**Wall rack for pipettes, seven places**

**Who needs it, and why**
- Laboratory staff lay pipettes on the bench between uses. Liquid runs back into the barrels and the bench fills up.
- They need a wall rack for two multichannel pipettes, four single-channel pipettes and one pipette aid.

**Tools it must take**
- Neck and body: 18 to 20 mm thick (single-channel), 21 to 23 mm (multichannel).
- Finger hook behind the neck: its tip starts 14 mm behind the neck and turns down 12 mm. Tips are up to 22 mm wide and 8 mm thick (multichannel 25 and 11 mm).
- Multichannel heads swivel. They are 110 mm long and 40 mm thick, and begin 110 mm below the hook.
- Pipette aid: nose cone widening from 20 to 32 mm. It may be parked with a pipette up to 18 mm thick fitted.
- No tool takes more than 40 mm along the wall. All seven weigh up to 1.4 kg.

**Targets**
- Pipettes hang within 10 degrees of upright; multichannel heads stay 20 mm clear of the wall.
- A knock must not slide a pipette out. One hand frees it with at most 20 mm of lift and half as much again as its weight.
- Carries three times the tools' weight without cracking; the front sags 1 mm at most under the tools.
- At most 410 mm wide, 100 mm deep and 105 mm high, without tools.
- At most 0.7 kg, so one person can hold it while marking the wall.
- Drips and dirt show on every face.
- Wiped daily with soap, dilute bleach or 70% ethanol, at 4 to 40 °C.
- Edges that tools and gloves pass do not snag.
- Goes on flat masonry or a wooden panel with a drill and hand screwdriver. Fixings stay out of the tools' way.

**Making**
- 200 a year, in batches, by a small plastics workshop.
- No moulds or dies; one person assembles with hand tools.

## Design

**What has to hold a pipette**

A pipette hangs by its finger hook, and its weight sits in front of the hook. The top therefore pulls forward and the lower end swings toward the wall. Something must resist that couple, and the distance over which it does so decides how easily the tool lifts off.

One slotted shelf is the simplest answer. In a 6 mm shelf, though, the couple is taken over the sheet's own thickness. With the weight 18 mm in front of the hook's bearing and friction of 0.4 on both contacts, rubbing adds 2 × 0.4 × 18 / 6.35 = 2.3 times the tool's weight. The brief allows half.

I use two shelves, 82.55 mm from middle to middle. If the hook bears right at the back of its support, the weight is up to 30 mm in front, and rubbing adds 2 × 0.4 × 30 / 82.55 = 0.29 of the weight. From the upper shelf's top to the lower one's underside is 88.9 mm. A multichannel head starting 110 mm below the hook can thus rise 15 mm and still clear the lower shelf by 6 mm.

Each pipette's place has a notch in the upper shelf, a slot behind it for the hook's tip, and a shallower notch in the lower shelf. The hook lies on the bridge between slot and notch, 12 mm wide for single-channel tools and 12.5 mm for multichannel. The tip in the slot stops the tool sliding out, and 15 mm of lift frees a 12 mm tip. A latch would add a part and a second action.

**Seven places in 410 mm**

Tools 40 mm thick need more than 40 mm of pitch. At 60 mm, six pitches and the 65 mm I need at the ends come to 425 mm, which is too wide. At 50.8 mm the plate is 369.6 mm wide and 10.8 mm remains between the thickest neighbours.

The multichannel heads set the depth. Turned square to the wall, a 110 mm head reaches 55 mm back from its body's axis. In a lower notch as deep as the single-channel ones, it would come within about 6 mm of the wall. I put the multichannel notch bottoms 60 mm from the plate's face above and 62.5 mm below, which leaves 24 mm at the thinnest body. The single-channel bottoms are at 36 and 44 mm.

Both multichannel places go at the left, so the front steps back once: from 83.8 to 58.4 mm on the upper shelf, and from 78.7 to 58.4 mm on the lower. The upper shelf comes forward again at its right end. The pipette aid goes at the right end, where the lower shelf can stop short and leave room for a fitted pipette. Its cone sits in a 25.4 mm round hole. An open notch as wide as the hole would spare the user threading a long fitted pipette down through the hole, but nothing would then keep the cone from sliding forward.

**Sheet: which plastic, how thick**

Dirt must show, so the sheet is clear. Acrylic is the usual choice, but it crazes under repeated ethanol. PETG bears these wipes better and cements well. It must stay below about 60 °C, so the rack can be wiped but not autoclaved.

For sag I put all 1.4 kg (13.7 N) at the front edge and count 210 mm of working width, roughly what remains between notches and slots. With a modulus of 2,000 MPa, 3 mm sheet gives 13.7 × 83.8³ / (3 × 2,000 × 210 × 3³/12) = 2.8 mm. Sheet of 5 mm gives 0.6 mm, which leaves little for the back plate's own bending. Quarter-inch sheet, 6.35 mm, gives 0.3 mm. Sheet of 8 mm would bring the rack to about 0.78 kg, over the limit. All four panels are therefore 6.35 mm.

**Joining four flat panels**

A single sheet folded into a C would avoid the shelf joints. But hot bends in thick sheet wander, and the notches must line up over 83 mm. Flat panels cut on a router keep their positions from the cutter, and 200 a year needs nothing more.

Butt-cemented shelves would need a jig and would load the cement in peel. I sink each rear edge 3.2 mm into a housing, a groove in the back plate. The proof load is three times 1.4 kg, taken as 42 N. At the front edge it gives 42 × 83.8 = 3,520 N mm at the plate's face:

- Upper shelf, across the single-channel slots: 42 × 71.8 / (256 × 6.35²/6) = 1.8 MPa.
- Cement, as shear on the housing's two flanks: 3,520 / 6.35 / (364.5 × 3.175) = 0.5 MPa.
- The 3.2 mm of plate behind the housing, if it took everything: 3,520 / (365 × 3.175²/6) = 5.7 MPa.

PETG yields near 50 MPa.

An upright brace ties plate and shelves together between places 4 and 5. Of the two gaps beside the middle screw, this one leaves more room for a driver: 24 mm from the screw's axis to the brace. The brace stands in its own housing and in a slit in each shelf, open to the rear. It also sets the shelves sideways, with 0.1 mm a side in each slit, so upper and lower notches line up. The shelves have 0.5 mm of play at each end of their housings. The brace reaches 49 mm out and the slits 50.8 mm, and the 1.8 mm gap drains them. The brace fills the lower slit's height and half of the upper one's.

**What the router asks**

Sheet thickness varies from lot to lot, so housings and slits are cut 0.2 mm wider than the sheet as measured, 6.55 mm nominal. Thin cement then draws into 0.1 mm a side. Inside corners are round: 1.3 mm in the housings, 1.6 mm in the slits and 2.8 mm in the hook slots. The plate is cut entirely from its front face. The shelves and brace are turned over once for the second set of edge breaks.

Open edges get 0.5 mm × 45° and the shelves' teeth 5 mm corners, which lead tools in and spare gloves. Rear edges stay square for the cement.

**Onto the wall**

Above the upper shelf there is under 3 mm of plate, so the screws go at half height, where a driver comes straight in between the shelves. Three holes stand 157 mm apart. The proof load tips the rack about the plate's lower edge: 42 × 90.2 / 47.1 = 80 N of pull, or 27 N a screw if they share it.

I buy 4 × 35 mm countersunk wood screws in 316 stainless, because bleach reaches the heads, and 5 × 25 mm nylon plugs. The screw goes 30 mm into the wall, so its full diameter passes right through the plug. In a wooden panel less than about 30 mm thick, its tip would come through the back and could cut a hand there. For wood the rack therefore also needs three 4 × 20 mm screws of the same kind, driven without plugs. They go 20 - 4.85 = 15 mm in, which suits panels from 16 mm thick. About 10 mm of that is full thread, so the proof load's 27 N comes to under 3 N per millimetre, little for wood. The model includes only the 35 mm screws; the short ones must be added before release. Each head sits in a square pocket with relieved corners, 1.5 mm below the plate's face, with 3.1 mm of sheet under the countersink. Tightened to 0.4 N m, a screw pulls about 0.4 / (0.25 × 0.004) = 400 N, which puts 400 / 34.4 = 12 MPa on the seat. That is the limit I set, by hand only.

**Putting it together**

The plate lies face up. The brace goes into its housing, then each shelf slides down over the brace until it bottoms. Thin solvent cement is run into the joints and left for 24 hours. On site the plate is the marking template: mark, drill, push in the plugs, offer up the rack, drive the screws. In wood the holes are 2.5 mm wide and 12 mm deep, and take no plugs.

**Check against the brief**

- Tools: met. Notches are 24.1 and 21.1 mm wide for 23 and 20 mm bodies; slots are 28 × 14 and 25.4 × 12 mm for the largest tips. How steadily a top-heavy pipette aid sits is to be tested.
- Upright: met. Single-channel tools lean about 6 degrees at worst, from (44 - 36) / 82.55, lower end outward; 10 are allowed.
- Heads 20 mm clear of the wall: met, 24 mm with the head square to the wall and 21 mm at the worst swivel, where a corner points at it.
- Held against knocks: the tip is trapped in its slot; to be tested with real tools.
- Lift-off: met for the pipettes, 15 mm and about 1.3 times the tool's weight at worst, against 20 mm and 1.5 times. The pipette aid takes 40 mm, and more with a pipette fitted. Whether the limit covers it is to be asked of the buyer; if so, its hole must open forward through a mouth that passes the pipette, and the cone only once it is raised, by 20 mm at most.
- Three times the load: to be tested; the stresses leave a wide margin.
- Sag: to be tested. The shelf gives 0.3 mm, and the plate's own bending and creep add to it; both must be worked out for 40 °C before release.
- Size: met, 369.6 × 90.2 × 94.2 mm of 410 × 100 × 105 mm.
- Mass: met. 486 cm³ × 1.27 g/cm³ = 0.62 kg, 0.63 kg with fixings, under the 0.7 kg limit.
- Visible dirt: met, all panels are clear.
- Wiping: to be tested, above all at the screw seats, where the sheet is under stress.
- Edges: met where tools pass; the rims of the screw pockets, of the lower shelf's slit and of the upper slit's underside stay square. A wiping glove passes them, so they need the 0.5 mm break too.
- Mounting: met with the tools named on masonry, with the 35 mm screws; heads lie below the face. Open on wooden panels from 16 mm thick until the 20 mm ones are added. A thinner panel lets even the short screws' tips through, and needs a batten behind it.
- Making: met, with no moulds or dies.

Weak spots still open: someone leaning on an outer corner with 100 N loads the end of the joint far harder than the proof load does, which is still to be tested; if it cracks, that end needs its own brace. Countersunk heads leave no play to correct a badly drilled hole; that takes pan-head screws, flat seats and wider holes. The open upper half of the top slit collects drips and has to be rinsed through its gap, until the brace is made 3.2 mm taller to fill it.

design.py (build123d, millimetres) builds the pieces and their assembly, and ends with product, the parts list, where each made piece names the folder of its shop programs. Its other words: bodies: what moves as one, the first standing still; joins: how the copies of a body hold; order: each copy with the way it comes from, and how far; stands: false if it is held, hung or bolted down; mounted: what a wall, door or bench holds; carries: the load of its use; yearly: how many are made in a year; spec: the ratings, loads, sizes and flows of such a product.

FILE: design.py
"""Clear wall rack for two multichannel pipettors, four single-channel pipettors and a pipette aid."""
from build123d import *


SHEET = 0.25 * IN
EDGE_BREAK = 0.5  # leads tools into the mouths and spares gloves

# Cemented joints: shelves and brace stand in housings in the plate, the brace also in a slit in each shelf
JOINT_W = SHEET + 0.2  # cut to each lot of sheet as measured, so that thin cement draws into 0.1 a side
HOUSING_DEPTH = SHEET / 2
HOUSING_R, END_PLAY = 1.3, 0.5  # a shelf's broken edges clear the round corners

# Back plate
PLATE_W, PLATE_H, PLATE_R = 14.55 * IN, 3.71 * IN, 0.125 * IN
MOUNT_PITCH, MOUNTS = 157, 3
POCKET_W = 10.5
POCKET_DEPTH = 1.5  # leaves 3.1 of sheet under the countersink
RELIEF_D, RELIEF_PITCH = 3.2, 9  # round reliefs in the pocket's corners
MOUNT_HOLE_D = 4.5  # clearance for a 4 mm wood screw, size
SINK_D = 8  # 90 degree seat for the head of a 4 mm wood screw

# Both shelves: x runs from the first place, depths from the plate's face
PITCH = 2 * IN
FIRST_PLACE = 1.35 * IN  # from the plate's left end
MULTI_X = [n * PITCH for n in range(2)]
SINGLE_X = [n * PITCH for n in range(2, 6)]
AID_X = 6 * PITCH
MULTI_W, SINGLE_W = 0.95 * IN, 0.83 * IN  # notches
BAY_DEPTH, BAY_MARGIN = 2.3 * IN, 0.9 * IN  # the front is set back along the single-channel places
BAY_LEFT, BAY_RIGHT = SINGLE_X[0] - BAY_MARGIN, SINGLE_X[-1] + BAY_MARGIN
TOOTH_R = 0.2 * IN
SHELF_GAP = 3 * IN

# Upper shelf
UPPER_W, UPPER_DEPTH = 14.35 * IN, 3.3 * IN
UPPER_LEFT = (PLATE_W - UPPER_W) / 2 - FIRST_PLACE
UPPER_MULTI_SEAT, UPPER_SINGLE_SEAT = 60, 36  # depth of the notch bottoms
MULTI_SLOT, MULTI_SLOT_Y = (28, 14), 40.5  # slots for the finger hooks
SINGLE_SLOT, SINGLE_SLOT_Y = (1 * IN, 12), 18
SLOT_R = 2.8
AID_D, AID_Y = 1 * IN, 2.3 * IN

# Lower shelf
LOWER_W, LOWER_DEPTH = 12.05 * IN, 3.1 * IN
LOWER_LEFT = -1.05 * IN
LOWER_MULTI_SEAT, LOWER_SINGLE_SEAT = 62.5, 44

# Brace: it fills the lower slit's height and half of the upper one's
BRACE_X = (SINGLE_X[1] + SINGLE_X[2]) / 2
BRACE_H, BRACE_DEPTH = SHELF_GAP + 1.5 * SHEET, 49
SLIT_DEPTH, SLIT_R = 2 * IN, 1.6  # the slits drain through the gap in front of the brace

# Fixings
SCREW_D, SCREW_L, SCREW_TIP = 4, 35, 4.8  # one for each hole; its full diameter passes the plug's end
RECESS_W, RECESS_ARM, RECESS_DEPTH, RECESS_ANGLE = 4.4, 1, 2.2, 55
PLUG_D, PLUG_L, PLUG_BORE = 5, 25, 3

# Places in the rack: the wall is y = 0
MID_Z = PLATE_H / 2
SHELF_X = FIRST_PLACE - PLATE_W / 2
UPPER_Z, LOWER_Z = MID_Z + SHELF_GAP / 2, MID_Z - SHELF_GAP / 2 - SHEET
MOUNT_X = [(n - (MOUNTS - 1) / 2) * MOUNT_PITCH for n in range(MOUNTS)]
POCKET_FLOOR = SHEET - POCKET_DEPTH
SHELF_PITCH = UPPER_Z - LOWER_Z
HOUSINGS = {  # x and y of its middle on the plate, length, angle
    "upper shelf": (0, SHELF_PITCH / 2, UPPER_W + 2 * END_PLAY, 0),
    "lower shelf": (SHELF_X + LOWER_LEFT + LOWER_W / 2, -SHELF_PITCH / 2, LOWER_W + 2 * END_PLAY, 0),
    "brace": (SHELF_X + BRACE_X, 0, SHELF_PITCH, 90),
}


def make_back_plate():
    with BuildPart() as plate:
        with BuildSketch():
            RectangleRounded(PLATE_W, PLATE_H, PLATE_R)
        extrude(amount=SHEET)
        chamfer(plate.edges().group_by(Axis.Z)[-1], EDGE_BREAK)
        with BuildSketch(Plane.XY.offset(SHEET)):
            for x, y, length, angle in HOUSINGS.values():
                with Locations((x, y)):
                    RectangleRounded(length, JOINT_W, HOUSING_R, rotation=angle)
        extrude(amount=-HOUSING_DEPTH, mode=Mode.SUBTRACT)
        with BuildSketch(Plane.XY.offset(SHEET)):
            with GridLocations(MOUNT_PITCH, 0, MOUNTS, 1):
                Rectangle(POCKET_W, POCKET_W)
                with GridLocations(RELIEF_PITCH, RELIEF_PITCH, 2, 2):
                    Circle(RELIEF_D / 2)
        extrude(amount=-POCKET_DEPTH, mode=Mode.SUBTRACT)
        with Locations([(x, 0, POCKET_FLOOR) for x in MOUNT_X]):
            CounterSinkHole(MOUNT_HOLE_D / 2, SINK_D / 2, counter_sink_angle=90)
    return plate.part


def front_corners(sketch, depth):
    """The corners of a shelf's teeth, on its front edge and in its bay."""
    return [v for v in sketch.vertices() if min(abs(v.Y + depth), abs(v.Y + BAY_DEPTH)) < 0.01]


def open_edges(shelf, face):
    """The edges of a shelf's underside (0) or top (-1), but for the rear one, which stays square in its housing."""
    return [e for e in shelf.faces().sort_by(Axis.Z)[face].edges() if e.center().Y < 0]


def brace_slit():
    """Open to the rear edge; its round corners lie beyond the brace."""
    with BuildSketch() as slit:
        with Locations((BRACE_X, 0)):
            RectangleRounded(JOINT_W, 2 * SLIT_DEPTH, SLIT_R)
    return slit.sketch


def make_upper_shelf():
    with BuildPart() as shelf:
        with BuildSketch() as outline:
            with Locations((UPPER_LEFT, HOUSING_DEPTH)):
                Rectangle(UPPER_W, HOUSING_DEPTH + UPPER_DEPTH, align=(Align.MIN, Align.MAX))
            with Locations((BAY_LEFT, -BAY_DEPTH)):
                Rectangle(BAY_RIGHT - BAY_LEFT, UPPER_DEPTH, align=(Align.MIN, Align.MAX), mode=Mode.SUBTRACT)
            for places, width, seat in ((MULTI_X, MULTI_W, UPPER_MULTI_SEAT), (SINGLE_X, SINGLE_W, UPPER_SINGLE_SEAT)):
                with Locations([(x, -seat - UPPER_DEPTH / 2) for x in places]):
                    SlotOverall(UPPER_DEPTH, width, rotation=90, mode=Mode.SUBTRACT)
            fillet(front_corners(outline, UPPER_DEPTH), TOOTH_R)
        extrude(amount=SHEET)
        with BuildSketch():
            with Locations([(x, -MULTI_SLOT_Y) for x in MULTI_X]):
                RectangleRounded(*MULTI_SLOT, SLOT_R)
            with Locations([(x, -SINGLE_SLOT_Y) for x in SINGLE_X]):
                RectangleRounded(*SINGLE_SLOT, SLOT_R)
        extrude(amount=SHEET, mode=Mode.SUBTRACT)
        with Locations((AID_X, -AID_Y, SHEET)):
            Hole(AID_D / 2)
        chamfer(open_edges(shelf, 0), EDGE_BREAK)
        extrude(brace_slit(), amount=SHEET, mode=Mode.SUBTRACT)
        chamfer(open_edges(shelf, -1), EDGE_BREAK)
    return shelf.part


def make_lower_shelf():
    with BuildPart() as shelf:
        with BuildSketch() as outline:
            with Locations((LOWER_LEFT, HOUSING_DEPTH)):
                Rectangle(LOWER_W, HOUSING_DEPTH + LOWER_DEPTH, align=(Align.MIN, Align.MAX))
            with Locations((BAY_LEFT, -BAY_DEPTH)):
                Rectangle(LOWER_W, LOWER_DEPTH, align=(Align.MIN, Align.MAX), mode=Mode.SUBTRACT)
            for places, width, seat in ((MULTI_X, MULTI_W, LOWER_MULTI_SEAT), (SINGLE_X, SINGLE_W, LOWER_SINGLE_SEAT)):
                with Locations([Location((x, -seat - width / 2), -90) for x in places]):
                    Circle(width / 2, mode=Mode.SUBTRACT)
            fillet(front_corners(outline, LOWER_DEPTH), TOOTH_R)
        extrude(amount=SHEET)
        chamfer(open_edges(shelf, 0) + open_edges(shelf, -1), EDGE_BREAK)
        extrude(brace_slit(), amount=SHEET, mode=Mode.SUBTRACT)
    return shelf.part


def make_brace():
    with BuildPart() as brace:
        with BuildSketch():
            with Locations((0, HOUSING_DEPTH)):
                Rectangle(BRACE_H, HOUSING_DEPTH + BRACE_DEPTH, align=(Align.CENTER, Align.MAX))
        extrude(amount=SHEET)
        chamfer(brace.edges().filter_by(Axis.X).group_by(Axis.Y)[0], EDGE_BREAK)  # also leads the slits on
    return brace.part


def make_screw():
    r, head_r = SCREW_D / 2, SINK_D / 2
    with BuildPart() as screw:
        with BuildSketch(Plane.XZ):
            Polygon((0, 0), (0, -SCREW_L), (r, SCREW_TIP - SCREW_L), (r, r - head_r), (head_r, 0), align=None)
        revolve(axis=Axis.Z)
        for plane in (Plane.XZ, Plane.YZ):  # cross recess
            with BuildSketch(plane):
                Trapezoid(RECESS_W, RECESS_DEPTH, RECESS_ANGLE, rotation=180, align=(Align.CENTER, Align.MIN))
            extrude(amount=RECESS_ARM / 2, both=True, mode=Mode.SUBTRACT)
    return screw.part


def make_wall_plug():
    with BuildPart() as plug:
        with BuildSketch():
            Circle(PLUG_D / 2)
            Circle(PLUG_BORE / 2, mode=Mode.SUBTRACT)
        extrude(amount=-PLUG_L)
    return plug.part


if __name__ == "__main__":
    screw, plug = make_screw(), make_wall_plug()
    assembly = Compound(children=[
        Location((0, 0, MID_Z), (90, 0, 0)) * make_back_plate(),  # Back plate-1
        Location((SHELF_X, -SHEET, UPPER_Z)) * make_upper_shelf(),  # Upper shelf-1
        Location((SHELF_X, -SHEET, LOWER_Z)) * make_lower_shelf(),  # Lower shelf-1
        Location((SHELF_X + BRACE_X - SHEET / 2, -SHEET, LOWER_Z + BRACE_H / 2), (0, 90, 0)) * make_brace(),  # Brace-1
        *[Location((x, -POCKET_FLOOR, MID_Z), (90, 0, 0)) * screw for x in MOUNT_X],  # Screw
        *[Location((x, 0, MID_Z), (90, 0, 0)) * plug for x in MOUNT_X],  # Wall plug
    ])

SCREWS = [f"Screw-{n + 1}" for n in range(MOUNTS)]
PLUGS = [f"Wall plug-{n + 1}" for n in range(MOUNTS)]
FRONT, REAR, UP, DOWN = [0, -1, 0], [0, 1, 0], [0, 0, 1], [0, 0, -1]
HOOK_LIFT, AID_LIFT = 15, 40
AID_NEWTONS = 2
FRICTION = 0.4  # dry plastic on PETG


def act(name, tool, x, depth, way, curve, by=("weight",), lift=0):
    """One straight move of a tool; x and depth are where it bears on the upper shelf."""
    return {"act": name, "mate": tool, "hold": "Back plate-1", "at": [SHELF_X + x, -SHEET - depth, UPPER_Z + SHEET + lift], "way": way,
            "from": curve[0][0], "to": curve[-1][0], "curve": curve, "by": list(by), "source": "worked"}


def pipette_acts(tool, newtons, x, slot_y, slot, seat, width, front):
    """In over the shelf, down until the hook lies on the bridge between slot and notch, up, and out."""
    bridge, reach = (slot_y + slot[1] / 2 + seat) / 2, round(front - slot_y)
    # the weight hangs in front of the bridge, and presses the hook on its slot and the body on the lower notch
    rub = round(2 * FRICTION * newtons * (seat + width / 2 - bridge) / SHELF_PITCH, 2)
    by = ("weight", "rubbing in slot and lower notch")
    return [
        act(f"bring {tool} into its notches", tool, x, bridge, REAR, [[reach, 0], [0, 0]], lift=HOOK_LIFT),
        act(f"hang {tool}", tool, x, bridge, DOWN, [[HOOK_LIFT, -newtons], [SHEET, -newtons], [0.5, rub - newtons], [0, 0]], by),
        act(f"lift {tool} off", tool, x, bridge, UP, [[0, 0], [0.5, newtons + rub], [SHEET, newtons], [HOOK_LIFT, newtons]], by),
        act(f"draw {tool} out of its notches", tool, x, bridge, FRONT, [[0, 0], [reach, 0]], lift=HOOK_LIFT),
    ]


product = {
    "name": "Wall-mount pipette rack, 7 places",
    "yearly": 200,
    "pieces": {
        "Back plate": {"folder": "back_plate", "material": "PETG", "finish": "clear"},
        "Upper shelf": {"folder": "upper_shelf", "material": "PETG", "finish": "clear"},
        "Lower shelf": {"folder": "lower_shelf", "material": "PETG", "finish": "clear"},
        "Brace": {"folder": "brace", "material": "PETG", "finish": "clear"},
        "Screw": {"bought": f"WOOD {SCREW_D}x{SCREW_L}", "material": "stainless steel 316", "finish": "stainless steel"},  # A4: the heads meet bleach
        "Wall plug": {"bought": f"nylon wall plug {PLUG_D} x {PLUG_L}", "material": "PA6", "finish": "white plastic", "grams": 0.4},
    },
    "bodies": {"rack": ["Back plate-1"]},
    "joins": [  # put together dry, then thin solvent cement is run into housings and slits
        ["Upper shelf-1", "Back plate-1", "glue"],
        ["Lower shelf-1", "Back plate-1", "glue"],
        ["Brace-1", "Back plate-1", "glue"],
        ["Brace-1", "Upper shelf-1", "glue"],
        ["Brace-1", "Lower shelf-1", "glue"],
    ],
    "order": [
        {"group": "panels", "steps": [  # in the shop; the housings place all three panels
            {"put": ["Back plate-1"]},
            {"put": ["Brace-1"], "from": FRONT, "travel": 20},
            {"put": ["Upper shelf-1"], "from": FRONT, "travel": 60},
            {"put": ["Lower shelf-1"], "from": FRONT, "travel": 60},
        ]},
        {"put": PLUGS},  # on site, into holes drilled 35 deep in the wall
        {"put": ["@panels"], "from": FRONT, "travel": 20},
        {"put": SCREWS, "from": FRONT, "travel": 120},  # snug by hand, 0.4 N m at most
    ],
    "stands": False,
    "mounted": ["Back plate-1", *SCREWS],  # the plate bears on the wall, which holds the screws by their plugs
    "carries": [{"on": ["Upper shelf-1"], "newtons": 42}],  # proof load: three times the 1.4 kg that seven tools weigh at most
    "spec": {
        "size": [PLATE_W, None, PLATE_H],
        "grams": 630,  # solid sheet at 1.27 g/cm3, with the fixings
        "mates": [],  # handles, hooks and nose cones follow no standard
        "wetted": [],
        "meets": ["water", "ethanol", "bleach"],
        "range_c": [4, 40],
        "acts": [
            *pipette_acts("single-channel pipette", 1, SINGLE_X[0], SINGLE_SLOT_Y, SINGLE_SLOT, UPPER_SINGLE_SEAT, SINGLE_W, BAY_DEPTH),
            *pipette_acts("multichannel pipette", 2, MULTI_X[0], MULTI_SLOT_Y, MULTI_SLOT, UPPER_MULTI_SEAT, MULTI_W, UPPER_DEPTH),
            act("park pipette aid", "pipette aid", AID_X, AID_Y - AID_D / 2, DOWN, [[AID_LIFT, -AID_NEWTONS], [0.5, -AID_NEWTONS], [0, 0]]),
            act("lift pipette aid out", "pipette aid", AID_X, AID_Y - AID_D / 2, UP, [[0, 0], [0.5, AID_NEWTONS], [AID_LIFT, AID_NEWTONS]]),
        ],
    },
}
